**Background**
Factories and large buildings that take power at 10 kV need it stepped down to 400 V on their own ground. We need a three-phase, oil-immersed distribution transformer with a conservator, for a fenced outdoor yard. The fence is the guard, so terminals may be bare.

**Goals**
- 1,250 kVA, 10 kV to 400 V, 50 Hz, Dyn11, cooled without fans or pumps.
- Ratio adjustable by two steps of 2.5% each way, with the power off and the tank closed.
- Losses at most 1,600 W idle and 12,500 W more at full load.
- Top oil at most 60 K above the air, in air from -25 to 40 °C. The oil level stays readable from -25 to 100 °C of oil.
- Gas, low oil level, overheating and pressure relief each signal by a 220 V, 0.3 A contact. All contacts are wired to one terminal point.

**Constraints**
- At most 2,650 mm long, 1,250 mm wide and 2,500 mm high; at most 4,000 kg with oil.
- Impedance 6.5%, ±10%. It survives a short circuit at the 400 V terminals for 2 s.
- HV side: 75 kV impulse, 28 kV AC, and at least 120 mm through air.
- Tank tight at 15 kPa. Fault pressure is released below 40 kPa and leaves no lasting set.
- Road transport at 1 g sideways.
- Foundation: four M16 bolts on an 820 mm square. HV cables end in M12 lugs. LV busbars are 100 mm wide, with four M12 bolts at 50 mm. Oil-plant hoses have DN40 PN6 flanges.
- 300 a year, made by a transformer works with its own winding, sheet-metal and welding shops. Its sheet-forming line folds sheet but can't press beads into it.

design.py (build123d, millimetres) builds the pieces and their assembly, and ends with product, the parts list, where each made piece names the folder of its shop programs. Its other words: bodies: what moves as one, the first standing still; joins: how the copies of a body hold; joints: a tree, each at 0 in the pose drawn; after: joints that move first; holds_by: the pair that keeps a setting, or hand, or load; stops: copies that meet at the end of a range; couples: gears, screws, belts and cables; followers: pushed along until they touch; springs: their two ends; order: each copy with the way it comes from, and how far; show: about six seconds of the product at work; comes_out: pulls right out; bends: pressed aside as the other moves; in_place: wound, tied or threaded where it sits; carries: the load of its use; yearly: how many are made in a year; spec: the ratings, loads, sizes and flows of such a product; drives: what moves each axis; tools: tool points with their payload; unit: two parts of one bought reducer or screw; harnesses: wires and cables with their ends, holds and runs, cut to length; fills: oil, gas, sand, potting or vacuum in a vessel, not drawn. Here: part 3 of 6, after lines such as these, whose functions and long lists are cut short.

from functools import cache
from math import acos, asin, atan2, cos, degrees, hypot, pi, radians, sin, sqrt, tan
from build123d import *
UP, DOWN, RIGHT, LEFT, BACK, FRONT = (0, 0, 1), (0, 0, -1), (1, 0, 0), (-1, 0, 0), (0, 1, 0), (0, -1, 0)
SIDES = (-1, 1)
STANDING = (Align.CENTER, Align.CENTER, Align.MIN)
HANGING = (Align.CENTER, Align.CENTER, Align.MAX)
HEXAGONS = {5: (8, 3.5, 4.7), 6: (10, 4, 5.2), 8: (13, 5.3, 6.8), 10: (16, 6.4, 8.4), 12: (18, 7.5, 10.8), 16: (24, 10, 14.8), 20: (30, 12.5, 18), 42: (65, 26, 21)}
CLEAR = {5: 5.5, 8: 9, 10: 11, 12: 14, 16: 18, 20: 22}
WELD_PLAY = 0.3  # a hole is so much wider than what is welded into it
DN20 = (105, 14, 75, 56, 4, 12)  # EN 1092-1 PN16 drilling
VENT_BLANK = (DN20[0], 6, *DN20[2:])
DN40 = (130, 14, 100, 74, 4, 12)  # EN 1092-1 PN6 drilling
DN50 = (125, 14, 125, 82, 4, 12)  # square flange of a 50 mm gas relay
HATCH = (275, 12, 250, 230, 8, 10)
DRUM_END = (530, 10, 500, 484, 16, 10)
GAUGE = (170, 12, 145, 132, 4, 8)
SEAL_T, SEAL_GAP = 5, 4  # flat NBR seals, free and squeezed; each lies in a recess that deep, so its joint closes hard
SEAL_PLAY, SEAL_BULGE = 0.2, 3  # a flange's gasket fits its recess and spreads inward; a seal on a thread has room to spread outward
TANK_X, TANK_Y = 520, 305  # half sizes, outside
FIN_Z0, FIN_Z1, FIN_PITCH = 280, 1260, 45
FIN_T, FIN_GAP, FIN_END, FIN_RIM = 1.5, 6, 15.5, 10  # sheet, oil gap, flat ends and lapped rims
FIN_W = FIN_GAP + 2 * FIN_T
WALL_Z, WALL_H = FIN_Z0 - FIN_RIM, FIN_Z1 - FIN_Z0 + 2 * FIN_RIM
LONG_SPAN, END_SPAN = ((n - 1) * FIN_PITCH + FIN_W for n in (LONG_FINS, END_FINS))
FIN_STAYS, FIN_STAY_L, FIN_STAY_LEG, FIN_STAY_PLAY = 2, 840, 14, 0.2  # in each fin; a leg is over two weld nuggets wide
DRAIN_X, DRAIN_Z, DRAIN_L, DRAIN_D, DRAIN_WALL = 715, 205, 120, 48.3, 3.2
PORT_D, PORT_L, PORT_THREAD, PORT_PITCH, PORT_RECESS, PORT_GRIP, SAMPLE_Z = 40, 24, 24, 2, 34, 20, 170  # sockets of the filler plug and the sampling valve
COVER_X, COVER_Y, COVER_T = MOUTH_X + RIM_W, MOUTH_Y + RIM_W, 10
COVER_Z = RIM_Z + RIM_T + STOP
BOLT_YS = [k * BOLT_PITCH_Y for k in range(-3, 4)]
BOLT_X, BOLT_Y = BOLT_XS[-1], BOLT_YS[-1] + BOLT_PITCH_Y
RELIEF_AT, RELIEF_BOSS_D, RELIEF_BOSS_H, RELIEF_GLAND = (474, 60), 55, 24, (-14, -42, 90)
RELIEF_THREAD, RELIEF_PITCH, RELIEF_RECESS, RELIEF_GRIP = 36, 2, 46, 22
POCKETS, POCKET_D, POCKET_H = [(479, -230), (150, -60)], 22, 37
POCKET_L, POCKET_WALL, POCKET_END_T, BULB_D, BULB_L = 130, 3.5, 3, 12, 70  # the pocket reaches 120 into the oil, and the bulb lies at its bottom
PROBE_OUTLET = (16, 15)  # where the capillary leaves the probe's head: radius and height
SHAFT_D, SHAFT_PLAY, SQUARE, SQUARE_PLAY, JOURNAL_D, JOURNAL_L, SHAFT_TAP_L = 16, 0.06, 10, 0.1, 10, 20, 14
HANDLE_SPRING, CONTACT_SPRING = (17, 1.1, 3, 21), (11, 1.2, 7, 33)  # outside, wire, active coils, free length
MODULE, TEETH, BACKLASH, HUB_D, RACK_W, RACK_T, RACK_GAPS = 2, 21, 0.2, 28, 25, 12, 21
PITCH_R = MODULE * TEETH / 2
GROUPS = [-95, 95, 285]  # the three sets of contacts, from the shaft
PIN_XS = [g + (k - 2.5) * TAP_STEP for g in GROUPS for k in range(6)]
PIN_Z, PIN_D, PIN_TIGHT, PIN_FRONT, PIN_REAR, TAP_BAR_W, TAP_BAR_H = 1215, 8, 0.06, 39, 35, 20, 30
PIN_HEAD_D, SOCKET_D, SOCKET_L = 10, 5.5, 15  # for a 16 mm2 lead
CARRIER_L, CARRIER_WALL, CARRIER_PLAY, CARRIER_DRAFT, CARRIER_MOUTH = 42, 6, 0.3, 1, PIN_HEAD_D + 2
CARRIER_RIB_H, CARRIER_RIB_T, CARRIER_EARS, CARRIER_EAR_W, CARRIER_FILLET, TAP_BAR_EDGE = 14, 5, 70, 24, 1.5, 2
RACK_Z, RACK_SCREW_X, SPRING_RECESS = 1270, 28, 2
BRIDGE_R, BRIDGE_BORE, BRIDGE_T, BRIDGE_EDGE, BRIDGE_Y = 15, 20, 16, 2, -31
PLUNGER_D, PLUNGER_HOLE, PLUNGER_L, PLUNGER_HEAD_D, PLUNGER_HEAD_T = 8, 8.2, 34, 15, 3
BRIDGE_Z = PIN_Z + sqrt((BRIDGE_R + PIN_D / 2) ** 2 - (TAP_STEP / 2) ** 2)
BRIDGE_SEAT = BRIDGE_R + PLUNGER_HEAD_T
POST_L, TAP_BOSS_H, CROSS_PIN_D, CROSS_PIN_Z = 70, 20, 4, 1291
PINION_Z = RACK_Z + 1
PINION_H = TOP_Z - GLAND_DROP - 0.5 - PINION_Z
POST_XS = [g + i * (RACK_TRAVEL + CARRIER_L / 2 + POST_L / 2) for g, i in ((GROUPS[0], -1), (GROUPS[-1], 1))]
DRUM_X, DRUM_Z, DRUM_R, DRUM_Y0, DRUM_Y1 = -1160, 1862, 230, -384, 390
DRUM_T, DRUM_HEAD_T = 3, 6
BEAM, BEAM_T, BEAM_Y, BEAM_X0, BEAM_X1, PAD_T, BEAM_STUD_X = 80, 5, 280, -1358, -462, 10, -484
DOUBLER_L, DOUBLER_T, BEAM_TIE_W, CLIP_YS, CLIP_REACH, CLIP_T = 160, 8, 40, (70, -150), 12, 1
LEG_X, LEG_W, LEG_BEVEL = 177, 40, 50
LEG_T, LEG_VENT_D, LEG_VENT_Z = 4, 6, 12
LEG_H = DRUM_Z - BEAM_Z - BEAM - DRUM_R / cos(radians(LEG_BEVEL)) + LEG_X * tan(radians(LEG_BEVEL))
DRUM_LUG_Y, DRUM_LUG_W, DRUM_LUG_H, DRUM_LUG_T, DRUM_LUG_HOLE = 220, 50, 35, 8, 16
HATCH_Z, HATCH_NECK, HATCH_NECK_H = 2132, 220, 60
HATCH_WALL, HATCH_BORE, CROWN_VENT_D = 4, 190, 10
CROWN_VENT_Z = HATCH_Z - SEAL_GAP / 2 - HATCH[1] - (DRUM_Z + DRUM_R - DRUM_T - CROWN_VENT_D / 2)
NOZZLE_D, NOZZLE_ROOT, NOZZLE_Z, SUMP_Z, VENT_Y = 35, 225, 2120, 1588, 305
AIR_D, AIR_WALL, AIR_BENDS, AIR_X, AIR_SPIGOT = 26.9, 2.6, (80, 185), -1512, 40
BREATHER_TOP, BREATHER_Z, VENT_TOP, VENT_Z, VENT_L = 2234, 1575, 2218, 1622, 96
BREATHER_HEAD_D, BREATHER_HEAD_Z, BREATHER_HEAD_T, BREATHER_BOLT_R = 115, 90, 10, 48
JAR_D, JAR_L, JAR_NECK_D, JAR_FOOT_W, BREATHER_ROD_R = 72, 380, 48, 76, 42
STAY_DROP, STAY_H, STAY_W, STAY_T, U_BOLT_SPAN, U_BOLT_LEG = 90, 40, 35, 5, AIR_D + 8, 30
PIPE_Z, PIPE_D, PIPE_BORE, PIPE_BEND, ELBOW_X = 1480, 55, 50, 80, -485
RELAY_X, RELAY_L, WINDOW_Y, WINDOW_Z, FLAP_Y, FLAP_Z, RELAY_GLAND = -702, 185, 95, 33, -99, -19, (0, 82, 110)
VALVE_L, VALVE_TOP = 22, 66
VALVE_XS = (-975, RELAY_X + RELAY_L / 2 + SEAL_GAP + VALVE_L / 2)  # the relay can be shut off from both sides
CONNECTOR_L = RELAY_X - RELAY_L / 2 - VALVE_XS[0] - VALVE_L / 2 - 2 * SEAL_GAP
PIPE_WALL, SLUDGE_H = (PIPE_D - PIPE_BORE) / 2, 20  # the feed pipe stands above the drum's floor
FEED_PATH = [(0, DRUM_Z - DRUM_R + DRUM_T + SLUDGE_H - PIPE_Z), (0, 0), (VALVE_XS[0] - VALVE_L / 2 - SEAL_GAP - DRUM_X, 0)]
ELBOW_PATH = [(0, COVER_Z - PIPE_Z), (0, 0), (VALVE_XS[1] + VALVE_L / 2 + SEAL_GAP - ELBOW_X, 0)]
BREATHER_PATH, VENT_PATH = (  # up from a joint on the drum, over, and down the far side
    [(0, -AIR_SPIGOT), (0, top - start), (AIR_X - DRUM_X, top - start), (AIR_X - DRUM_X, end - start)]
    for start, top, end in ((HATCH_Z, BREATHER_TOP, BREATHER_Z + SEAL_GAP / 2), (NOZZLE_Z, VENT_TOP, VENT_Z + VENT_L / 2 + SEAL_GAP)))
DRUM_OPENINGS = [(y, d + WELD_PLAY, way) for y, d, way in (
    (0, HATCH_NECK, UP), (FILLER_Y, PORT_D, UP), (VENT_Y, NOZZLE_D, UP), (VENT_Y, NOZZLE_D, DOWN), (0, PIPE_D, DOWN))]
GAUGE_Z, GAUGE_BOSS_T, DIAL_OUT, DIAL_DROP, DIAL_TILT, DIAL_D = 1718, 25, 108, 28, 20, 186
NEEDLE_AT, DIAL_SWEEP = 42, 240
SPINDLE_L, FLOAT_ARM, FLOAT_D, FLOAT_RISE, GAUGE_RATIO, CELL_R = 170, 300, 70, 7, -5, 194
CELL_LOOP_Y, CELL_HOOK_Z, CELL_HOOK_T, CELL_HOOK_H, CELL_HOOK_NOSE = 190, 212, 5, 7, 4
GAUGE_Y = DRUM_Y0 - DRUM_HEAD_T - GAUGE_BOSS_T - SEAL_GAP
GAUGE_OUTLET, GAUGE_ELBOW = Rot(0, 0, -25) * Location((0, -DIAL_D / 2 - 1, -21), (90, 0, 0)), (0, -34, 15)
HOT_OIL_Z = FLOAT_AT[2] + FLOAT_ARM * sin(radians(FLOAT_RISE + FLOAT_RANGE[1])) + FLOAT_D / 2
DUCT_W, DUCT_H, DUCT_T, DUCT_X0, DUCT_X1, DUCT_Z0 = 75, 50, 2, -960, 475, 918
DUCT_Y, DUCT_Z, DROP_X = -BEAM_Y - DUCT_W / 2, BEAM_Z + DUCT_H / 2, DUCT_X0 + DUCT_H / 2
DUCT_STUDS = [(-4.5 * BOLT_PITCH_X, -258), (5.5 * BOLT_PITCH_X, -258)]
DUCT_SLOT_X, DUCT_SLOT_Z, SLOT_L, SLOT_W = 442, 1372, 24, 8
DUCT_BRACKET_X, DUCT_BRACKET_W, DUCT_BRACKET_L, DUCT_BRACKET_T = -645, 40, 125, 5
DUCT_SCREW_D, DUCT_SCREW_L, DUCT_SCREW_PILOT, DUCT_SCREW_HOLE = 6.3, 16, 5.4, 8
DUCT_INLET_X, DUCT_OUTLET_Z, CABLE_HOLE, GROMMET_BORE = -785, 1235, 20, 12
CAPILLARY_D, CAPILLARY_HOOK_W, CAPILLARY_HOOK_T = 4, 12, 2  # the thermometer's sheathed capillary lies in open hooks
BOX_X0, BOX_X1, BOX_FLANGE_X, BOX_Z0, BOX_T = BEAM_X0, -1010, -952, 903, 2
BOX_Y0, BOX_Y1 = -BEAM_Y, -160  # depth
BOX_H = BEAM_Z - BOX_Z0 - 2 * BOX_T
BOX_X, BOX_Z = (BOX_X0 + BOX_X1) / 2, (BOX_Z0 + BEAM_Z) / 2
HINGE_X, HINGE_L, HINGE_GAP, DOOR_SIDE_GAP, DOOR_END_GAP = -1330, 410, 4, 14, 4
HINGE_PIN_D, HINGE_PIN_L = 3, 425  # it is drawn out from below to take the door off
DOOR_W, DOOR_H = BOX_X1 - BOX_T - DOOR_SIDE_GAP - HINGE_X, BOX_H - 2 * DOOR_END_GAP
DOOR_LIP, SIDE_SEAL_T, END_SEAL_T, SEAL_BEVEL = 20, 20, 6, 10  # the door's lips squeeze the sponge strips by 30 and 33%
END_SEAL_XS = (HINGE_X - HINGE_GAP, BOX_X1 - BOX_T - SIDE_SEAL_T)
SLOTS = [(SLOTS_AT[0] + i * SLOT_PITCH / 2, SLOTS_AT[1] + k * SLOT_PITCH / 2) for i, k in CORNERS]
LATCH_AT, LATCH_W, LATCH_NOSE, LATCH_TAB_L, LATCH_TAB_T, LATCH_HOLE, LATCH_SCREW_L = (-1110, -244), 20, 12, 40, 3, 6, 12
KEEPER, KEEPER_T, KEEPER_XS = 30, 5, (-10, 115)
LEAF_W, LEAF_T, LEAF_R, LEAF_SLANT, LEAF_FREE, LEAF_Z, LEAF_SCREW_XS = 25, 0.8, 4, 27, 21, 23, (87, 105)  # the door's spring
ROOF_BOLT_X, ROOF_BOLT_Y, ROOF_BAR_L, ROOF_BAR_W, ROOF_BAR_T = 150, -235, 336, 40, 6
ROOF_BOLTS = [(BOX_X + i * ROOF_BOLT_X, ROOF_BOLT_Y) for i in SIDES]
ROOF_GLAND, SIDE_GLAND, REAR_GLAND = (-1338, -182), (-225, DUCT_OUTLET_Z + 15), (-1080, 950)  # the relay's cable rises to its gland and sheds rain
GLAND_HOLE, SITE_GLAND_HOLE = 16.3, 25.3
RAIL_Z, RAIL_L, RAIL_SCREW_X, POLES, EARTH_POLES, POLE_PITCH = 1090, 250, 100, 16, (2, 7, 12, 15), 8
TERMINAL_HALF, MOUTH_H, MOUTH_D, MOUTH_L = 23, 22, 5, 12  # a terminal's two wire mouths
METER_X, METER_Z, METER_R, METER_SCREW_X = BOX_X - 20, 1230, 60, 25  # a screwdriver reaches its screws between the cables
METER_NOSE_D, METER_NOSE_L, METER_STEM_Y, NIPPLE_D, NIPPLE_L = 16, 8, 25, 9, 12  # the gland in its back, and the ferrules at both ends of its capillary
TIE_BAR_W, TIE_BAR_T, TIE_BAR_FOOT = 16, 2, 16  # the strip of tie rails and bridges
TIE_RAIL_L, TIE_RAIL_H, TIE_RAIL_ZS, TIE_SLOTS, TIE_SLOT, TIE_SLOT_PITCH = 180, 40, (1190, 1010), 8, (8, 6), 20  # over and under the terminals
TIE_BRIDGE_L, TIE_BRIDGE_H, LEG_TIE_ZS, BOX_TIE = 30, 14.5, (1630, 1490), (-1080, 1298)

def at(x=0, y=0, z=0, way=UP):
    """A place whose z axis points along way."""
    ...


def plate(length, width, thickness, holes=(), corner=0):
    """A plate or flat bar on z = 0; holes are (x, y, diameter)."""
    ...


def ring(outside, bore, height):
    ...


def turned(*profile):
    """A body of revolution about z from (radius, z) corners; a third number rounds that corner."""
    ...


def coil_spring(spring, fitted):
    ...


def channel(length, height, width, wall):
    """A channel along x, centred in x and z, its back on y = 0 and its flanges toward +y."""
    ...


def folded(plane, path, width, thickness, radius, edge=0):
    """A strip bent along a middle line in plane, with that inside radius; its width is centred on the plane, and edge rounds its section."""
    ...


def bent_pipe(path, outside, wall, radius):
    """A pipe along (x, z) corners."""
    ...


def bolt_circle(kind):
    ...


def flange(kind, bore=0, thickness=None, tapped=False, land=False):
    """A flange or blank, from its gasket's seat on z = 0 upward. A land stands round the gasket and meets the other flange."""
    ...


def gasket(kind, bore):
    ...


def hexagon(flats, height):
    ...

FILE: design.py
def make_pinion():
    """Involute teeth, one of them toward -y; from their lower face on z = 0."""
    pressure = radians(20)
    base, root, tip = PITCH_R * cos(pressure), PITCH_R - 1.25 * MODULE, PITCH_R + MODULE

    def flank(r, side):
        roll = acos(min(base / r, 1))
        half = (pi * MODULE / 2 - BACKLASH) / (2 * PITCH_R) + tan(pressure) - pressure - tan(roll) + roll
        return r * cos(half), side * r * sin(half)

    with BuildSketch() as tooth:
        with BuildLine():
            for side in SIDES:
                Spline([flank(base + (tip - base) * k / 4, side) for k in range(5)])
            Polyline(flank(base, -1), flank(root - 1, -1), flank(root - 1, 1), flank(base, 1))
            ThreePointArc(flank(tip, -1), (tip, 0), flank(tip, 1))
        make_face()
    with BuildPart() as p:
        with BuildSketch():
            Circle(root)
            with PolarLocations(0, TEETH, -90):
                add(tooth.sketch)
        extrude(amount=RACK_T)
        Cylinder(HUB_D / 2, PINION_H, align=STANDING)
        Hole(SHAFT_D / 2)
        with Locations(at(z=CROSS_PIN_Z - PINION_Z, way=BACK)):
            Hole(CROSS_PIN_D / 2)
    return p.part


def make_rack():
    """From the shaft's axis; it joins the three carriers, seats their springs and guides the plungers."""
    tip, root, slope, half = MODULE - PITCH_R, -1.25 * MODULE - PITCH_R, tan(radians(20)), pi * MODULE / 4
    wide, narrow = half + MODULE * slope, half - 1.25 * MODULE * slope
    with BuildPart() as p:
        with BuildSketch():
            with Locations((GROUPS[0] - CARRIER_EARS / 2, tip - RACK_W)):
                Rectangle(GROUPS[-1] - GROUPS[0] + CARRIER_EARS, RACK_W, align=Align.MIN)
            with GridLocations(pi * MODULE, 0, RACK_GAPS, 1):
                Polygon((-wide, tip), (-narrow, root), (narrow, root), (wide, tip), align=None, mode=Mode.SUBTRACT)
            with Locations([(g + i * RACK_SCREW_X, BRIDGE_Y) for g in GROUPS for i in SIDES]):
                Circle(CLEAR[5] / 2, mode=Mode.SUBTRACT)
        extrude(amount=RACK_T)
        with Locations([at(g, BRIDGE_Y, way=DOWN) for g in GROUPS]):
            CounterBoreHole(PLUNGER_HOLE / 2, CONTACT_SPRING[0] / 2 + 0.5, SPRING_RECESS)
    return p.part


def make_contact_bar():
    with BuildPart() as p:
        with Locations((sum(POST_XS) / 2, 0)):
            Box(POST_XS[1] - POST_XS[0] + POST_L, TAP_BAR_W, TAP_BAR_H)
        fillet(p.edges().filter_by(Axis.X), TAP_BAR_EDGE)
        Hole(JOURNAL_D / 2)  # the shaft's foot
        with Locations([(x, 0) for x in POST_XS]):
            Hole(CLEAR[8] / 2)
        with Locations([at(x, way=BACK) for x in PIN_XS]):
            Hole(PIN_D / 2)
    return p.part


def make_contact_pin():
    """Along z from the bar's middle: a knurled seat, and a head. The tap lead's tail is brazed into the head before the pin is pressed in."""
    r, seat, head, socket, half, floor = PIN_D / 2, (PIN_D + PIN_TIGHT) / 2, PIN_HEAD_D / 2, SOCKET_D / 2, TAP_BAR_W / 2, PIN_REAR - SOCKET_L
    return turned((0, -PIN_FRONT), (r, -PIN_FRONT, 1), (r, -half - 1), (seat, -half), (seat, half), (head, half), (head, PIN_REAR), (socket, PIN_REAR),
                  (socket, floor), (0, floor - socket * tan(radians(20))))


def bridge_pocket():
    """The room of a contact ring in its carrier; it widens toward the rack."""
    depth = RACK_Z - PIN_Z - PIN_D / 2
    over = CARRIER_PLAY + 2 * depth * tan(radians(CARRIER_DRAFT))
    with BuildPart() as p:
        with BuildSketch(Plane.XY.offset(RACK_Z - PIN_Z)):
            with Locations((0, BRIDGE_Y)):
                RectangleRounded(2 * BRIDGE_R + over, BRIDGE_T + over, CARRIER_FILLET + over / 2)
        extrude(amount=-depth, taper=CARRIER_DRAFT)
    return p.part


def make_carrier():
    """From the contact bar's axis: a ribbed jaw that wraps the bar and lets the pins through, and a tower for the ring and its spring."""
    wall, rib, bead, half, top = CARRIER_WALL, CARRIER_RIB_H, 2 * CARRIER_FILLET, CARRIER_L / 2, RACK_Z - PIN_Z
    wide, high, mouth, throat = (TAP_BAR_W + CARRIER_PLAY) / 2, (TAP_BAR_H + CARRIER_PLAY) / 2, CARRIER_MOUTH / 2, -PIN_FRONT - 2
    front, rear, jaw, over = throat - wall, wide + wall, high + wall, top + 2 * wall
    tower, outside = 2 * BRIDGE_Y - front, rear + rib
    with BuildPart() as p:
        with BuildSketch(Plane.YZ) as s:  # jaw and tower
            Polygon((front, -jaw), (rear, -jaw), (rear, jaw), (tower, jaw), (tower, over), (front, over), align=None)
            fillet(s.vertices(), wall)
        extrude(amount=half, taper=CARRIER_DRAFT)
        with BuildSketch(Plane.YZ) as s:  # the rib that keeps the jaw from opening
            Polygon((front - rib, -jaw), (front, -jaw - rib), (-wide, -jaw - rib), (rear + bead, -jaw - bead), (rear + bead, jaw + bead),
                    (tower + bead, over + bead), (front - bead, over + bead), (front - rib, jaw), align=None)
            fillet(s.vertices(), wall)
        extrude(amount=CARRIER_RIB_T / 2, taper=CARRIER_DRAFT)
        with BuildSketch(Plane.YZ.offset(half)):  # the ear for the rack's screw
            with Locations((BRIDGE_Y, top)):
                RectangleRounded(CARRIER_EAR_W, 2 * wall, bead)
        extrude(amount=CARRIER_EARS / 2 - half, taper=CARRIER_DRAFT)
        fillet([edge for face in p.faces().filter_by(Axis.X) for root in face.inner_wires() for edge in root.edges()], CARRIER_FILLET)
        split(bisect_by=Plane.XY.offset(top), keep=Keep.BOTTOM)
        with BuildSketch(Plane.YZ.offset(half)) as s:  # the way of the bar and its pins
            Polygon((throat, -high), (-wide - wall, -high), (-wide - wall, -mouth), (-wide, -mouth), (-wide, -high), (wide, -high), (wide, -mouth),
                    (outside, -mouth), (outside, mouth), (wide, mouth), (wide, high), (-wide, high), (-wide, mouth), (throat, mouth), align=None)
            offset(amount=half * tan(radians(CARRIER_DRAFT)), kind=Kind.INTERSECTION)
            fillet(s.vertices(), TAP_BAR_EDGE)
        extrude(amount=-half, taper=CARRIER_DRAFT, mode=Mode.SUBTRACT)
        with Locations((RACK_SCREW_X, BRIDGE_Y, top)):
            Hole(CLEAR[5] / 2)
        mirror(about=Plane.YZ)
        add(bridge_pocket(), mode=Mode.SUBTRACT)
    return p.part


def make_contact_bridge():
    """A ring that rolls over a pin and settles between two."""
    with BuildPart() as p:
        add(ring(2 * BRIDGE_R, BRIDGE_BORE, BRIDGE_T))
        fillet(p.edges().filter_by(GeomType.CIRCLE).group_by(SortBy.RADIUS)[-1], BRIDGE_EDGE)
    return p.part


def make_contact_plunger():
    r, head = PLUNGER_D / 2, PLUNGER_HEAD_D / 2
    return turned((0, 0), (head, 0), (head, PLUNGER_HEAD_T), (r, PLUNGER_HEAD_T), (r, PLUNGER_L - 1), (r - 1, PLUNGER_L), (0, PLUNGER_L))


def make_contact_spring():  # 30 N on the ring
    return coil_spring(CONTACT_SPRING, RACK_Z + SPRING_RECESS - BRIDGE_Z - BRIDGE_SEAT)


def make_end_post():
    return plate(POST_L, TAP_BAR_W, COVER_Z - TAP_BOSS_H - PIN_Z - TAP_BAR_H / 2, [(0, 0, CLEAR[8])])


# ---------------------------------------------------------------- Conservator


def beam():
    """From its middle; the flanges point toward +y."""
    middle = (BEAM_X0 + BEAM_X1) / 2
    with BuildPart() as p:
        add(channel(BEAM_X1 - BEAM_X0, BEAM, BEAM, BEAM_T))
        with Locations([(x - middle, BEAM_Y - BOLT_YS[-1]) for x in (-BOLT_X, BEAM_STUD_X)]):
            Cylinder(CLEAR[12] / 2, BEAM, align=HANGING, mode=Mode.SUBTRACT)
    return p.part


def make_front_beam():
    middle = (BEAM_X0 + BEAM_X1) / 2
    with BuildPart() as p:
        add(beam())
        with Locations([(x - middle, y + BEAM_Y) for x, y in ROOF_BOLTS]):
            Cylinder(CLEAR[8] / 2, BEAM, align=HANGING, mode=Mode.SUBTRACT)
        with Locations(at(DUCT_INLET_X - middle, 0, (DUCT_H - BEAM) / 2, BACK)):  # the relay's cable
            Hole(CABLE_HOLE / 2)
    return p.part


def make_rear_beam():
    with BuildPart() as p:
        add(beam())
        mirror(about=Plane.XZ, mode=Mode.REPLACE)
    return p.part


def make_beam_doubler():  # it stiffens the flange under a beam's two nuts
    middle = BEAM_X1 - DOUBLER_L / 2
    return plate(DOUBLER_L, 2 * (BEAM_Y - BEAM_T - BOLT_YS[-1]), DOUBLER_T, [(x - middle, 0, CLEAR[12]) for x in (-BOLT_X, BEAM_STUD_X)], corner=3)


def make_beam_tie():  # it spaces the beams and carries the relay's cable; tapped M5
    return plate(BEAM_TIE_W, 2 * (BEAM_Y - BEAM), BEAM_T, [(0, y, 5) for y in CLIP_YS])


def make_leg():
    """An upright box section, bevelled toward -x to lie on the drum."""
    bevel = radians(LEG_BEVEL)
    with BuildPart() as p:
        with BuildSketch():
            RectangleRounded(LEG_W, BEAM, 2 * LEG_T)
            RectangleRounded(LEG_W - 2 * LEG_T, BEAM - 2 * LEG_T, LEG_T, mode=Mode.SUBTRACT)
        extrude(amount=LEG_H + LEG_W)
        split(bisect_by=Plane((0, 0, LEG_H), z_dir=(-sin(bevel), 0, cos(bevel))), keep=Keep.BOTTOM)
        with Locations(at(z=LEG_VENT_Z, way=LEFT)):  # it vents and drains the hollow
            Cylinder(LEG_VENT_D / 2, LEG_W, align=STANDING, mode=Mode.SUBTRACT)
    return p.part


def make_drum_shell():
    with BuildPart() as p:
        with BuildSketch(Plane.XZ.offset(-DRUM_Y1)):
            Circle(DRUM_R)
            Circle(DRUM_R - DRUM_T, mode=Mode.SUBTRACT)
        extrude(amount=DRUM_Y1 - DRUM_Y0)
        for y, d, way in DRUM_OPENINGS:
            with Locations(at(y=y, way=way)):
                Cylinder(d / 2, DRUM_R + 1, align=STANDING, mode=Mode.SUBTRACT)
    return p.part


def make_drum_lug():
    with BuildPart() as p:
        with BuildSketch(Plane.YZ) as s:
            Rectangle(DRUM_LUG_W, DRUM_LUG_H, align=(Align.CENTER, Align.MIN))
            fillet(s.vertices().group_by(Axis.Y)[-1], DRUM_LUG_H / 2)
            with Locations((0, DRUM_LUG_H / 2)):
                Circle(DRUM_LUG_HOLE / 2, mode=Mode.SUBTRACT)
        extrude(amount=DRUM_LUG_T / 2, both=True)
    return p.part

def make_cell_hook():
    """From where the air cell's loop lies on it; its nose points toward +y."""
    top, heel, throat, tip = DRUM_R - DRUM_T - CELL_HOOK_Z, -30, 5, 12
    with BuildPart() as p:
        with BuildSketch(Plane.YZ) as s:
            Polygon((heel, top), (heel, -CELL_HOOK_H), (tip, -CELL_HOOK_H), (tip, CELL_HOOK_NOSE), (throat, CELL_HOOK_NOSE), (throat, 0), (-throat, 0), (-throat, top), align=None)
            fillet(s.vertices().sort_by(Axis.Y)[:-2], 1.5)
        extrude(amount=CELL_HOOK_T / 2, both=True)
    return p.part


def make_drum_head():
    with BuildPart() as p:
        Cylinder(DRUM_R, DRUM_HEAD_T, align=STANDING)
        with Locations((0, GAUGE_Z - DRUM_Z)):
            Hole(55)
    return p.part


def make_gauge_boss():
    return flange(GAUGE, 110, GAUGE_BOSS_T, tapped=True)


def make_gauge_gasket():
    return gasket(GAUGE, 114)


def make_drum_ring():
    return flange(DRUM_END, 2 * DRUM_R + WELD_PLAY, land=True)


def make_drum_gasket():
    return gasket(DRUM_END, 462)


def make_drum_cover():
    return flange(DRUM_END)


def make_hatch_neck():
    """From its top; it dips into the drum."""
    with BuildPart() as p:
        add(ring(HATCH_NECK, HATCH_NECK - 2 * HATCH_WALL, HATCH_NECK_H))
        with Locations(at(z=CROWN_VENT_Z, way=BACK)):  # air under the drum's crown passes to the vent
            Hole(CROWN_VENT_D / 2)
    return p.part


def make_hatch_ring():
    return flange(HATCH, HATCH_BORE, land=True)


def make_hatch_cover():
    return flange(HATCH, AIR_D + WELD_PLAY)


def make_top_nozzle():
    return ring(NOZZLE_D, NOZZLE_D - 6, NOZZLE_Z - SEAL_GAP / 2 - DRUM_Z - NOZZLE_ROOT)


def make_sump_nozzle():
    return ring(NOZZLE_D, NOZZLE_D - 6, DRUM_Z - NOZZLE_ROOT - SUMP_Z - SEAL_GAP / 2)


def make_nozzle_flange():
    return flange(DN20, NOZZLE_D + WELD_PLAY, tapped=True)


def make_air_pipe_flange():
    return flange(DN20, AIR_D + WELD_PLAY, land=True)


def make_vent_blank():
    return flange(VENT_BLANK, land=True)


def make_small_gasket():
    return gasket(DN20, 36)


def make_breather_pipe():
    return bent_pipe(BREATHER_PATH, AIR_D, AIR_WALL, AIR_BENDS)


def make_vent_pipe():
    return bent_pipe(VENT_PATH, AIR_D, AIR_WALL, AIR_BENDS)


def make_pipe_stay():
    """A channel, from the middle of its U-bolt; its end toward +x fits the drum."""
    reach = DRUM_X - AIR_X
    bar = channel(reach, STAY_H, STAY_W, STAY_T)
    with BuildPart() as p:
        with Locations((reach / 2 - U_BOLT_SPAN, 0)):
            add(bar)
        with Locations(at(reach, 0, STAY_DROP, BACK)):
            Hole(DRUM_R)
        with Locations([at(i * U_BOLT_SPAN / 2, way=BACK) for i in SIDES]):
            Hole(CLEAR[8] / 2)
    return p.part


def make_feed_pipe():
    return bent_pipe(FEED_PATH, PIPE_D, PIPE_WALL, PIPE_BEND)


def make_cover_elbow():
    return bent_pipe(ELBOW_PATH, PIPE_D, PIPE_WALL, PIPE_BEND)


def make_square_flange():
    return flange(DN50, PIPE_D + WELD_PLAY)


def make_square_gasket():
    return gasket(DN50, 58)


# ---------------------------------------------------------------- Bought fittings


def make_air_cell():
    """From the drum's axis. The flange on its neck is drawn up through the hatch and spread in the ring's recess, where the cover clamps it."""
    skin, floor, top = 1.5, HOT_OIL_Z - DRUM_Z, HATCH_Z - DRUM_Z  # its floor lies on the float; it is drawn at its smallest, as on hot oil
    with BuildPart() as p:
        for inset, mode in ((0, Mode.ADD), (skin, Mode.SUBTRACT)):
            with BuildSketch(Plane.XZ) as s:
                Circle(CELL_R - inset)
                with Locations((0, floor + inset)):
                    Rectangle(2 * CELL_R, CELL_R, align=(Align.CENTER, Align.MIN), mode=Mode.INTERSECT)
                fillet(s.vertices().group_by(Axis.Y)[0], 25 - inset)
            extrude(amount=340 - inset, both=True, mode=mode)
        with BuildSketch(*[Plane.XZ.offset(j * CELL_LOOP_Y) for j in SIDES]):  # two loops to hang it by
            with Locations((0, CELL_R - 1)):
                Rectangle(28, CELL_HOOK_Z + 9 - CELL_R, align=(Align.CENTER, Align.MIN))
            with Locations((0, CELL_HOOK_Z)):
                Rectangle(CELL_HOOK_T + 1, CELL_HOOK_H + CELL_HOOK_NOSE + 2, align=(Align.CENTER, Align.MAX), mode=Mode.SUBTRACT)
        extrude(amount=3, both=True)
        with Locations((0, 0, top)):
            Cylinder(AIR_D / 2 + 4, top - CELL_R + skin, align=HANGING)
            Cylinder((HATCH[3] - SEAL_PLAY) / 2, SEAL_T)
            Hole(AIR_D / 2 + 1, top - CELL_R + 10)
    return p.part


def spool(kind, length, outside, bore):
    """A barrel along x between two flanges."""
    end = flange(kind)
    with BuildPart() as p:
        with Locations(at(-length / 2, way=RIGHT), at(length / 2, way=LEFT)):
            add(end)
        with Locations(at(way=RIGHT)):
            Cylinder(outside / 2, length)
            Hole(bore / 2)
    return p.part


def make_relay():
    deck, lid, top = 66, 80, 146
    with BuildPart() as p:
        add(spool(DN50, RELAY_L, 80, PIPE_BORE))
        with BuildSketch():
            RectangleRounded(92, 150, 18)
        extrude(amount=deck + 4, both=True)
        with BuildSketch(Plane.XZ):  # window frames, front and rear
            with Locations((0, WINDOW_Z)):
                RectangleRounded(88, 92, 6)
        extrude(amount=WINDOW_Y, both=True)
        with BuildSketch(Plane.XY.offset(deck)):
            RectangleRounded(142, 140, 8)
        extrude(amount=lid - deck)
        with BuildSketch(Plane.XY.offset(lid)):  # terminal cap
            RectangleRounded(132, 112, 8)
        extrude(amount=top - lid)
        fillet(p.edges().group_by(Axis.Z)[-1], 5)
        with Locations((0, 0, lid)):
            Box(8, 120, top - lid - 8, align=STANDING)  # rib of the cap
            with GridLocations(122, 126, 2, 2):  # deck screws
                Cylinder(5, 7, align=STANDING)
        with Locations(at(35, 50, lid + 30, BACK)):  # gas cock
            Cylinder(7, 26, align=STANDING)
        with Locations(at(*RELAY_GLAND, FRONT)):
            Cylinder(10, 30, align=STANDING)
        with Locations([at(0, j * WINDOW_Y, WINDOW_Z, BACK) for j in SIDES]):
            Hole(31, 8)
        with Locations([(i * 38, FLAP_Y + 3, FLAP_Z + 1.5) for i in SIDES]):  # hinge of the flap
            Box(8, 12, 10)
        with Locations(at(0, FLAP_Y, FLAP_Z, RIGHT)):
            Cylinder(1.5, 76)
        Box(76, 120, 120, mode=Mode.SUBTRACT)  # float chamber
        with Locations(at(way=RIGHT)):
            Hole(PIPE_BORE / 2)
    return p.part


def make_relay_glass():
    return turned((0, 0), (30, 0), (30, 4), (0, 4))


def make_relay_flap():
    """From its hinge on the x axis, hanging open."""
    with BuildPart() as p:
        with BuildSketch(Plane.XZ.offset(1.5)):
            with Locations((0, -51)):
                RectangleRounded(88, 88, 4)
            Rectangle(67.6, 10, align=(Align.CENTER, Align.MAX))
        extrude(amount=-FLAP_Y - WINDOW_Y - 1.5)
        with Locations(at(way=RIGHT)):
            Cylinder(3.5, 67.6)
            Hole(1.55)
    return p.part


def make_flexible_connector():
    barrel, end = spool(DN50, CONNECTOR_L, 60, PIPE_BORE), flange(DN50, PIPE_BORE, land=True)
    with BuildPart() as p:
        add(barrel)
        with Locations(at(CONNECTOR_L / 2, way=LEFT)):
            add(end)
    return p.part


def bonnet(top):
    """A valve's neck up to z = top, with two pins that stop its quarter turn."""
    with BuildPart() as p:
        Cylinder(11, top, align=STANDING)
        with Locations((0, 0, top)):
            Cylinder(20, 3, align=HANGING)
            with Locations((12, -11), (-11, 12)):
                Cylinder(3, 5, align=STANDING)
    return p.part


def valve_stem(top, arm, turn):
    """A stem with the arm that lies between the stop pins."""
    with BuildPart() as p:
        Cylinder(4.95, top, align=STANDING)
        with BuildSketch(Plane.XY.offset(top)):
            Circle(11)
            with Locations(Rot(0, 0, turn) * Pos(arm / 2, 0)):
                RectangleRounded(arm, 16, 3)
        extrude(amount=5)
    return p.part


def make_shut_off_valve():
    half, neck = flange(DN50, PIPE_BORE, VALVE_L / 2, land=True), bonnet(VALVE_TOP)
    with BuildPart() as p:
        add(neck, rotation=(0, 0, -45))
        with Locations(at(-VALVE_L / 2, way=RIGHT), at(VALVE_L / 2, way=LEFT)):
            add(half)
        with Locations(at(way=RIGHT)):
            Hole(PIPE_BORE / 2)
        Cylinder(5, VALVE_TOP, align=STANDING, mode=Mode.SUBTRACT)
    return p.part


def valve_disc(arm):
    """Open: it lies along the pipe."""
    with BuildPart() as p:
        Sphere(PIPE_BORE / 2 - 0.05)
        Box(PIPE_BORE, 12, PIPE_BORE, mode=Mode.INTERSECT)
        add(valve_stem(VALVE_TOP, arm, -45))
    return p.part


def make_tank_valve_disc():
    with BuildPart() as p:
        add(valve_disc(20))
        with Locations((0, 0, VALVE_TOP)):  # square for a spanner
            Box(13, 13, 17, align=STANDING)
    return p.part


def make_shut_off_disc():
    with BuildPart() as p:
        add(valve_disc(90))
        with BuildSketch(Plane.YZ.rotated((0, 0, -45)).offset(80)):  # grip
            with Locations((0, 54)):
                Ellipse(32, 15)
        extrude(amount=10)
    return p.part


def ball_valve(kind, length, bore, body, top):
    barrel, neck = spool(kind, length, bore + 14, bore), bonnet(top)
    with BuildPart() as p:
        Sphere(body / 2)
        add([barrel, neck])
        Sphere(0.8 * bore + 0.05, mode=Mode.SUBTRACT)
        Cylinder(5, top, align=STANDING, mode=Mode.SUBTRACT)
        with Locations(at(way=RIGHT)):
            Hole(bore / 2)
    return p.part


def valve_ball(bore, top):
    """Shut: its bore lies across the valve."""
    with BuildPart() as p:
        Sphere(0.8 * bore)
        add(valve_stem(top, 20, 90))
        with Locations(at(way=BACK)):
            Hole(bore / 2)
    return p.part


def make_drain_valve():
    return ball_valve(DN40, DRAIN_L, 36, 68, 48)


def make_drain_ball():
    with BuildPart() as p:
        add(valve_ball(36, 48))
        with Locations((0, 0, 53)):  # square for a spanner
            Box(13, 13, 12, align=STANDING)
    return p.part


def make_vent_valve():
    return ball_valve(DN20, VENT_L, 20, 64, 75)


def make_vent_wheel():
    with BuildPart() as p:
        add(valve_ball(20, 75))
        with Locations((0, 0, 80)):
            Cylinder(6, 19, align=STANDING)
        with Locations((0, 0, 95)):
            Torus(21, 4)
            with PolarLocations(12, 3):
                Box(18, 5, 4)
    return p.part


def make_sump_cock():
    body, plug = turned((0, 0), (14, 0), (14, 30), (9, 34), (0, 34)), hexagon(19, 10)
    with BuildPart() as p:
        add([flange(DN20, land=True), body])
        with Locations((0, 0, 34)):
            add(plug)
        Hole(6, 28)
    return p.part


def make_filler_plug():
    r, collar = PORT_THREAD / 2, PORT_D / 2
    body, flats = turned((0, -PORT_GRIP), (r, -PORT_GRIP), (r, 0), (collar, 0), (collar, 3, 1), (0, 3)), hexagon(27, 10)
    with BuildPart() as p:
        add([body, flats])
    return p.part


def make_sampling_valve():  # its hose nipple lies under a screwed cap
    with BuildPart() as p:
        add([make_filler_plug(), turned((0, 0), (10, 0), (10, 20), (14, 20), (14, 52, 4), (0, 52))])
        Hole(4, PORT_GRIP)
    return p.part


def make_breather():
    """From its flange on z = 0 toward +z: neck, bolted head, and four rods that hold the jar between head and foot plate."""
    r, seat = BREATHER_HEAD_D / 2, BREATHER_HEAD_Z + BREATHER_HEAD_T
    foot, (flats, _, nut), (bolt_flats, bolt_head, _) = seat + JAR_L, HEXAGONS[6], HEXAGONS[8]
    with BuildPart() as p:
        add([flange(DN20), turned((0, 0), (15, 0), (15, BREATHER_HEAD_Z, 8), (r, BREATHER_HEAD_Z, 2), (r, seat, 2), (0, seat))])
        Hole(10)
        with BuildSketch(Plane.XY.offset(foot)):
            RectangleRounded(JAR_FOOT_W, JAR_FOOT_W, 8, rotation=45)
            Circle(JAR_NECK_D / 2, mode=Mode.SUBTRACT)
        extrude(amount=BREATHER_HEAD_T)
        with Locations((0, 0, seat + JAR_L / 2)), PolarLocations(BREATHER_ROD_R, 4):
            Cylinder(3, JAR_L + 4 * BREATHER_HEAD_T)
        with BuildSketch(*[Plane.XY.offset(z) for z in (BREATHER_HEAD_Z - nut, seat, foot + BREATHER_HEAD_T)]):
            with PolarLocations(BREATHER_ROD_R, 4):
                RegularPolygon(flats / sqrt(3), 6, rotation=30)
        extrude(amount=nut)
        with BuildSketch(Plane.XY.offset(BREATHER_HEAD_Z - bolt_head)):
            with PolarLocations(BREATHER_BOLT_R, 4, 45):
                RegularPolygon(bolt_flats / sqrt(3), 6)
        extrude(amount=BREATHER_HEAD_T + 2 * bolt_head)
    return p.part


def make_breather_jar():  # 1 kg of silica gel over an oil cup
    r, neck, cup, floor = JAR_D / 2, JAR_NECK_D / 2, JAR_L + BREATHER_HEAD_T, JAR_L - 15
    return turned((r - 3, 0), (r, 0), (r, JAR_L, 6), (neck, JAR_L), (neck, cup), (30, cup), (30, cup + 40, 6), (5, cup + 40), (5, floor), (r - 3, floor))


def make_relief_valve():
    r = RELIEF_THREAD / 2
    body = turned((12.5, -RELIEF_GRIP), (r, -RELIEF_GRIP), (r, 0), (26, 0), (26, 52), (30, 58), (30, 102, 4), (18, 102), (18, 116, 3), (0, 116), (0, 30), (12.5, 30))
    with BuildPart() as p:
        add(body)
        with Locations(at(*RELIEF_GLAND, FRONT)):  # gland of the signal switch
            Cylinder(8, 22, align=HANGING)
        with Locations((0, 0, 40)), PolarLocations(26, 6):  # outlets
            Box(8, 14, 10, mode=Mode.SUBTRACT)
    return p.part


def make_pocket_plug():
    with BuildPart() as p:
        add([turned((0, -14), (8, -14), (8, 0), (11, 0), (11, 21, 9), (0, 21)), hexagon(24, 10)])
    return p.part


def make_thermometer_bulb():
    """The bulb hangs at the pocket's bottom on a thin neck, which leads little heat away."""
    neck = POCKET_H + POCKET_L - BULB_L - 2
    with BuildPart() as p:
        add(make_pocket_plug())
        with Locations((0, 0, -neck)):
            Cylinder(BULB_D / 4, neck, align=STANDING)
            Cylinder(BULB_D / 2, BULB_L, align=HANGING)
        with Locations(at(-PROBE_OUTLET[0], 0, PROBE_OUTLET[1], RIGHT)):  # the hexagon turns on the head, so the capillary isn't twisted
            Cylinder(NIPPLE_D / 2, NIPPLE_L, align=STANDING)
    return p.part


def make_thermometer():  # dial with two contacts
    with BuildPart() as p:
        add(turned((0, 0), (METER_R, 0), (METER_R, 45), (65, 45), (65, 58, 3), (56, 58), (56, 54), (0, 54)))
        Cylinder(METER_NOSE_D / 2, METER_NOSE_L, align=HANGING)  # its gland leads the cable through the cabinet's wall, inside the gasket on its back
        with Locations(at(0, METER_R + NIPPLE_L, METER_STEM_Y, FRONT)):
            Cylinder(NIPPLE_D / 2, 2 * NIPPLE_L, align=STANDING)
        with GridLocations(2 * METER_SCREW_X, 0, 2, 1):
            Hole(2.5, 12)
        with Locations((0, 0, 54)):
            with PolarLocations(47, 13, 150, 260):
                Box(10, 1.5, 1, mode=Mode.SUBTRACT)
            Box(3, 42, 1.5, rotation=(0, 0, 100), align=(Align.CENTER, Align.MIN, Align.MIN))
    return p.part


def make_level_gauge():
    """From its flange on y = 0; the dial leans toward the ground."""
    r, dial = DIAL_D / 2, Location((0, -DIAL_OUT, -DIAL_DROP), (90 + DIAL_TILT, 0, 0))
    head = turned((0, -SPINDLE_L - 10), (12, -SPINDLE_L - 10), (12, -60), (50, -60), (58, -34), (r, -34, 4), (r, -8, 3), (r - 8, -8), (r - 8, 0, 3),
                  (r - 13, 0), (r - 13, -4), (r - 16, -4), (r - 16, -14), (0, -14))
    foot = flange(GAUGE, land=True)
    with BuildPart() as p:
        with Locations(at(way=FRONT)):
            add(foot)
            Cylinder(52, 72, align=STANDING)
        with Locations(dial):
            add(head)
            with Locations(GAUGE_OUTLET):
                Cylinder(12, 6, align=HANGING)
            Cylinder(2.05, SPINDLE_L, align=HANGING, mode=Mode.SUBTRACT)
            with Locations((0, 0, -14)), PolarLocations(r - 26, 11, 90 - DIAL_SWEEP / 2, DIAL_SWEEP, endpoint=True):
                Box(12, 1.5, 1, mode=Mode.SUBTRACT)
            with Locations((0, 0, -SPINDLE_L)):  # fork and pin of the float arm
                Box(8.2, 30, 22, mode=Mode.SUBTRACT)
                Cylinder(2, 20, rotation=(0, 90, 0))
    return p.part


def make_gauge_gland():
    """An elbow; its mouth points toward -y."""
    _, y, z = GAUGE_ELBOW
    foot, nose = turned((0, 0), (12, 0), (12, 4), (10, 4), (10, z + 10, 8), (0, z + 10)), turned((0, 0), (7, 0), (7, 16), (9, 16), (9, -y, 4), (0, -y))
    with BuildPart() as p:
        add(foot)
        with Locations(at(z=z, way=FRONT)):
            add(nose)
    return p.part


def make_gauge_glass():
    r = DIAL_D / 2 - 14.5
    return turned((0, -4), (r, -4), (r, -1), (0, -1))


def make_gauge_needle():
    with BuildPart() as p:
        with BuildSketch(Plane.XY.offset(-12)):
            Polygon((-2.5, -48), (2.5, -48), (2.5, 22), (7, 22), (0, 46), (-7, 22), (-2.5, 22), align=None)
        extrude(amount=1.5)
        with Locations((0, 0, -10)):
            Cylinder(5, 4, align=HANGING)
            Cylinder(2, SPINDLE_L - 19, align=HANGING)
    return p.part


def make_gauge_float():  # its arm along +y
    with BuildPart() as p:
        with Locations(at(way=BACK)):
            Cylinder(2.5, FLOAT_ARM, align=STANDING)
        with Locations((0, FLOAT_ARM)):
            Sphere(FLOAT_D / 2)
        with Locations(at(way=RIGHT)):
            Cylinder(8, 8)
            Hole(2.05)
    return p.part


# ---------------------------------------------------------------- Cable duct and terminal cabinet


def duct(length, hole):
    """A box section along +x from the middle of its mitre, with a cable hole in its rear wall."""
    with BuildPart() as p:
        with BuildSketch(Plane.YZ.offset(length)):
            RectangleRounded(DUCT_W, DUCT_H, 2 * DUCT_T)
            RectangleRounded(DUCT_W - 2 * DUCT_T, DUCT_H - 2 * DUCT_T, DUCT_T, mode=Mode.SUBTRACT)
        extrude(amount=-length - DUCT_H)
        split(bisect_by=Plane((0, 0, 0), z_dir=(1, 0, 1)))
        with Locations(at(hole, way=BACK)):
            Cylinder(CABLE_HOLE / 2, DUCT_W, align=STANDING, mode=Mode.SUBTRACT)
    return p.part


def make_cover_duct():
    with BuildPart() as p:
        add(duct(DUCT_X1 - DROP_X, DUCT_INLET_X - DROP_X))
        with BuildSketch(Plane.XZ):  # the slot airs the duct's shut end
            with Locations((DUCT_SLOT_X - DROP_X, DUCT_SLOT_Z - DUCT_Z)):
                SlotOverall(SLOT_L, SLOT_W)
        extrude(amount=DUCT_W, mode=Mode.SUBTRACT)
        with Locations((DUCT_BRACKET_X - DROP_X, 0)):
            Cylinder(DUCT_SCREW_PILOT / 2, DUCT_H, align=HANGING, mode=Mode.SUBTRACT)
    return p.part


def make_drop_duct():
    with BuildPart() as p:
        add(duct(DUCT_Z - DUCT_Z0, DUCT_Z - DUCT_OUTLET_Z))
        mirror(about=Plane.XY, mode=Mode.REPLACE)
    return p.part


def make_duct_cap():
    return plate(DUCT_H, DUCT_W, DUCT_T, corner=2 * DUCT_T)


def make_duct_foot():
    """From its stud; it reaches under the duct to the cover's edge."""
    front, rear = COVER_Y + DUCT_STUDS[0][1], 20
    with BuildPart() as p:
        with BuildSketch():
            with Locations((0, (rear - front) / 2)):
                RectangleRounded(45, front + rear, 3)
            Circle(CLEAR[12] / 2, mode=Mode.SUBTRACT)
        extrude(amount=PAD_T)
    return p.part


def make_duct_bracket():
    """Welded under the front beam, it carries the duct's overhanging end."""
    return plate(DUCT_BRACKET_W, DUCT_BRACKET_L, DUCT_BRACKET_T, [(0, (DUCT_W - DUCT_BRACKET_L) / 2, DUCT_SCREW_HOLE)])


def make_capillary_hook():
    """Its foot is welded to a wall on y = 0; the capillary is pushed down behind it to z = 0."""
    wall, clear = CAPILLARY_HOOK_T / 2, CAPILLARY_HOOK_T / 2 + CAPILLARY_D
    return folded(Plane.YZ, [(wall, -28), (wall, -12), (clear, -1), (clear, 10)], CAPILLARY_HOOK_W, CAPILLARY_HOOK_T, CAPILLARY_HOOK_T)


def tie_bar(length, height):
    """A strip along x, folded to a hat whose feet are welded to a wall on z = 0."""
    x, foot, top = (length - TIE_BAR_T) / 2, TIE_BAR_T / 2, height - TIE_BAR_T / 2
    half = [(x, top), (x, foot), (x + TIE_BAR_FOOT, foot)]
    return folded(Plane.XZ, [(-u, z) for u, z in half[::-1]] + half, TIE_BAR_W, TIE_BAR_T, TIE_BAR_T)


def make_tie_bridge():  # a cable lies along it, and its tie passes under it
    return tie_bar(TIE_BRIDGE_L, TIE_BRIDGE_H)


def make_tie_rail():  # cables cross it, and each is tied to the web between two slots
    with BuildPart() as p:
        add(tie_bar(TIE_RAIL_L, TIE_RAIL_H))
        with BuildSketch(Plane.XY.offset(TIE_RAIL_H)):
            with GridLocations(TIE_SLOT_PITCH, 0, TIE_SLOTS, 1):
                RectangleRounded(*TIE_SLOT, 1)
        extrude(amount=-TIE_BAR_T, mode=Mode.SUBTRACT)
    return p.part


def make_cabinet_body():
    """One strip from the hinge round the back to the flange behind the duct; from the front's middle."""
    left, right, front, rear = BOX_X0 + BOX_T / 2 - BOX_X, BOX_X1 - BOX_T / 2 - BOX_X, BOX_T / 2, BOX_Y1 - BOX_Y0 - BOX_T / 2
    path = [(HINGE_X - HINGE_GAP - BOX_X, front), (left, front), (left, rear), (right, rear), (right, front), (BOX_FLANGE_X - BOX_X, front)]
    holes = [(x + i * reach, z, CLEAR[5]) for i in SIDES for x, reach, z in ((BOX_X, RAIL_SCREW_X, RAIL_Z), (METER_X, METER_SCREW_X, METER_Z))]
    holes += [(METER_X, METER_Z, CABLE_HOLE), (*REAR_GLAND, SITE_GLAND_HOLE)]
    with BuildPart() as p:
        add(folded(Plane.XY, path, BOX_H, BOX_T, BOX_T))
        for x, z, d in holes:
            with Locations(at(x - BOX_X, rear, z - BOX_Z, BACK)):
                Hole(d / 2, BOX_T)
        with Locations(at(right, SIDE_GLAND[0] - BOX_Y0, SIDE_GLAND[1] - BOX_Z, RIGHT)):
            Hole(GLAND_HOLE / 2, BOX_T)
    return p.part


def cabinet_end(holes):
    return plate(BOX_X1 - BOX_X0, BOX_Y1 - BOX_Y0, BOX_T, [(x - BOX_X, y - (BOX_Y0 + BOX_Y1) / 2, d) for x, y, d in holes], corner=2 * BOX_T)


def make_cabinet_roof():
    return cabinet_end([(x, y, CLEAR[8]) for x, y in ROOF_BOLTS] + [(*ROOF_GLAND, GLAND_HOLE)])


def make_cabinet_floor():
    return cabinet_end([(*LATCH_AT, CLEAR[5]), (HINGE_X, BOX_Y0, HINGE_PIN_D + 1)])


def make_roof_bar():  # it leads the pull of the cabinet's bolts into the side walls
    return plate(ROOF_BAR_L, ROOF_BAR_W, ROOF_BAR_T, [(i * ROOF_BOLT_X, 0, CLEAR[8]) for i in SIDES])


def make_cabinet_door():
    """From the hinge's axis; its three free edges are folded in."""
    y, edge, z, width = BOX_T / 2, DOOR_W - BOX_T / 2, (DOOR_H - BOX_T) / 2, DOOR_W - HINGE_GAP - 3 * BOX_T
    lips = folded(Plane.YZ, [(DOOR_LIP, -z), (y, -z), (y, z), (DOOR_LIP, z)], width, BOX_T, BOX_T)
    with BuildPart() as p:
        add(folded(Plane.XY, [(HINGE_GAP, y), (edge, y), (edge, DOOR_LIP)], DOOR_H - 4 * BOX_T, BOX_T, BOX_T))
        with Locations((HINGE_GAP + width / 2, 0)):
            add(lips)
        with BuildSketch(Plane.XZ):
            with Locations([(x - HINGE_X, height - BOX_Z) for x, height in SLOTS]):
                SlotOverall(SLOT_L, SLOT_W)
        extrude(amount=2 * BOX_T, both=True, mode=Mode.SUBTRACT)
    return p.part


def sponge_strip(thickness, length):
    """Its back lies on x = 0; a lip of the door rides up its bevel."""
    width = DOOR_LIP - BOX_T
    with BuildPart() as p:
        with BuildSketch():
            Polygon((0, 0), (0, width), (-thickness, width), (-thickness, SEAL_BEVEL), (-0.6 * thickness, 0), align=None)
        extrude(amount=length)
    return p.part


def make_door_seal():
    return sponge_strip(SIDE_SEAL_T, BOX_H)


def make_door_end_seal():
    return sponge_strip(END_SEAL_T, END_SEAL_XS[1] - END_SEAL_XS[0])


def make_filter_pad():  # behind a slot of the door
    return plate(40, 24, 5, corner=4)


def make_door_tab():  # the door screw's tip stands in its hole
    return plate(LATCH_W, LATCH_TAB_L, LATCH_TAB_T, [(0, LATCH_TAB_L / 2 - LATCH_NOSE, LATCH_HOLE)], corner=3)


def make_door_keeper():
    """An angle along x, tapped M5: its flat leg takes the door screw, its upright leg stops the door's tab and carries the spring."""
    with BuildPart() as p:
        with BuildSketch(Plane.YZ.offset(KEEPER_XS[0])):
            Rectangle(KEEPER, KEEPER_T, align=Align.MIN)
            Rectangle(KEEPER_T, KEEPER, align=Align.MIN)
        extrude(amount=KEEPER_XS[1] - KEEPER_XS[0])
        with Locations(at(0, KEEPER_T + LATCH_NOSE), *[at(x, 0, LEAF_Z, BACK) for x in LEAF_SCREW_XS]):
            Hole(2.5)
    return p.part


def make_door_spring():
    """A leaf from the keeper's face on y = 0. With 25 N it throws the unlocked door out of its seals."""
    slant, foot, knee = radians(LEAF_SLANT), LEAF_T / 2, LEAF_SCREW_XS[0] - 12
    crest = LATCH_AT[1] + LATCH_NOSE - BOX_Y0 - BOX_T - foot + (LEAF_R + foot) * (1 / cos(slant) - 1)
    nose = knee - (crest - foot) / tan(slant)
    with BuildPart() as p:
        add(folded(Plane.XY, [(KEEPER_XS[1], foot), (knee, foot), (nose, crest), (nose - 7, crest - 7 * tan(slant))], LEAF_W, LEAF_T, LEAF_R))
        with Locations([at(x, way=BACK) for x in LEAF_SCREW_XS]):
            Hole(CLEAR[5] / 2)
    return p.part


def hinge_leaf(side):
    """Half of a piano hinge about z; the fixed half (side -1) grips the pin's knurled end."""
    count, width, sheet = 5, 16, 1.5
    pitch, y = HINGE_L / count, BOX_T + sheet / 2
    with BuildPart() as p:
        with Locations((side * (HINGE_GAP + width / 2), y)):
            Box(width, sheet, HINGE_L)
        with Locations([(0, 0, (k - count // 2) * pitch) for k in range(side > 0, count, 2)]):
            Cylinder(BOX_T + sheet, pitch - 0.2)
            with Locations((side * HINGE_GAP, y)):
                Box(2 * HINGE_GAP, sheet, pitch - 0.2)
        Hole(HINGE_PIN_D / 2 + 0.05 * (side > 0))
    return p.part


def make_terminal_rail():  # EN 60715 hat rail 35 x 7.5, its back on z = 0
    with BuildPart() as p:
        with BuildSketch(Plane.YZ):
            Polygon((0, 0), (13.5, 0), (13.5, 6.5), (17.5, 6.5), (17.5, 7.5), (12.5, 7.5), (12.5, 1), (0, 1), align=None)
            mirror(about=Plane.YZ)
        extrude(amount=RAIL_L / 2, both=True)
        with BuildSketch():
            with GridLocations(25, 0, 9, 1):
                SlotOverall(15, 5.3)
        extrude(amount=1, mode=Mode.SUBTRACT)
    return p.part


def rail_block(*crown):
    """A block one pole wide with a foot for the hat rail; crown is half of its outline above the foot."""
    with BuildPart() as p:
        with BuildSketch(Plane.YZ):
            Polygon((0, 7.5), (17.65, 7.5), (17.65, 6.3), (15.5, 6.3), (15.5, 4), (TERMINAL_HALF, 4), *crown, align=None)
            mirror(about=Plane.YZ)
        extrude(amount=POLE_PITCH / 2 - 0.1, both=True)
    return p.part


def make_terminal():
    with BuildPart() as p:
        add(rail_block((TERMINAL_HALF, 34), (15, 46), (0, 46)))
        with Locations([(0, j * 9, 46) for j in SIDES]):  # the clamps' screws
            Hole(2.5, 10)
        with Locations([at(0, j * TERMINAL_HALF, MOUTH_H, (0, j, 0)) for j in SIDES]):
            Hole(MOUTH_D / 2, MOUTH_L)
    return p.part


def make_rail_stop():
    return rail_block((TERMINAL_HALF, 18), (10, 35), (0, 35))


# ---------------------------------------------------------------- Places

FLIP = Rot(180, 0, 0)
HALVES = [Rot(0, 0, 180), Rot(0, 0, 0)]  # what is drawn at the rear or right, turned to the front or left and as drawn
LONG_WALLS = [h * at(-LONG_SPAN / 2 - FIN_END, TANK_Y, WALL_Z) for h in HALVES]
END_WALLS = [h * Location((TANK_X, END_SPAN / 2 + FIN_END, WALL_Z), (0, 0, -90)) for h in HALVES]

# Flanged joints: the middle of the gasket, z toward the bolts' heads
DRAIN_JOINTS = [at(DRAIN_X + i * (DRAIN_L + SEAL_GAP) / 2, 0, DRAIN_Z, way) for i, way in zip(SIDES, (LEFT, RIGHT))]
RELAY_JOINT = at(RELAY_X - (RELAY_L + SEAL_GAP) / 2, 0, PIPE_Z, LEFT)
PIPE_JOINTS, VALVE_JOINTS = ([at(x, 0, PIPE_Z, way) * Pos(0, 0, k * (VALVE_L + SEAL_GAP) / 2) for x, way in zip(VALVE_XS, (LEFT, RIGHT))] for k in (1, -1))
NOZZLE_JOINTS = [at(DRUM_X, VENT_Y, NOZZLE_Z), at(DRUM_X, VENT_Y, SUMP_Z, DOWN)]
AIR_JOINTS = [at(AIR_X, 0, BREATHER_Z)] + [at(AIR_X, VENT_Y, VENT_Z, way) * Pos(0, 0, (VENT_L + SEAL_GAP) / 2) for way in (UP, DOWN)]
HATCH_JOINT = at(DRUM_X, 0, HATCH_Z)
END_JOINT = at(DRUM_X, DRUM_Y1 + SEAL_GAP / 2, DRUM_Z, BACK)
GAUGE_JOINT = at(DRUM_X, GAUGE_Y + SEAL_GAP / 2, GAUGE_Z, FRONT)
HEAD_SIDE, NUT_SIDE, BETWEEN = Pos(0, 0, SEAL_GAP / 2), FLIP * Pos(0, 0, SEAL_GAP / 2), Pos(0, 0, -SEAL_T / 2)
SEATED = (SEAL_GAP - SEAL_T) / 2  # a seal's free underside, from the face that it lies on

def bolted(joints, kind, side):
    """The seats of the bolts' heads or of the nuts on flanged joints."""
    return [joint * side * Pos(x, y, kind[1]) for joint in joints for x, y in bolt_circle(kind)]


def stay_places(walls, count, depth):
    """The stays share each fin's depth evenly."""
    return [wall * Pos(FIN_END + FIN_W / 2 + k * FIN_PITCH, depth * (n + 1) // (FIN_STAYS + 1), (WALL_H - FIN_STAY_L) / 2)
            for wall in walls for k in range(count) for n in range(FIN_STAYS)]
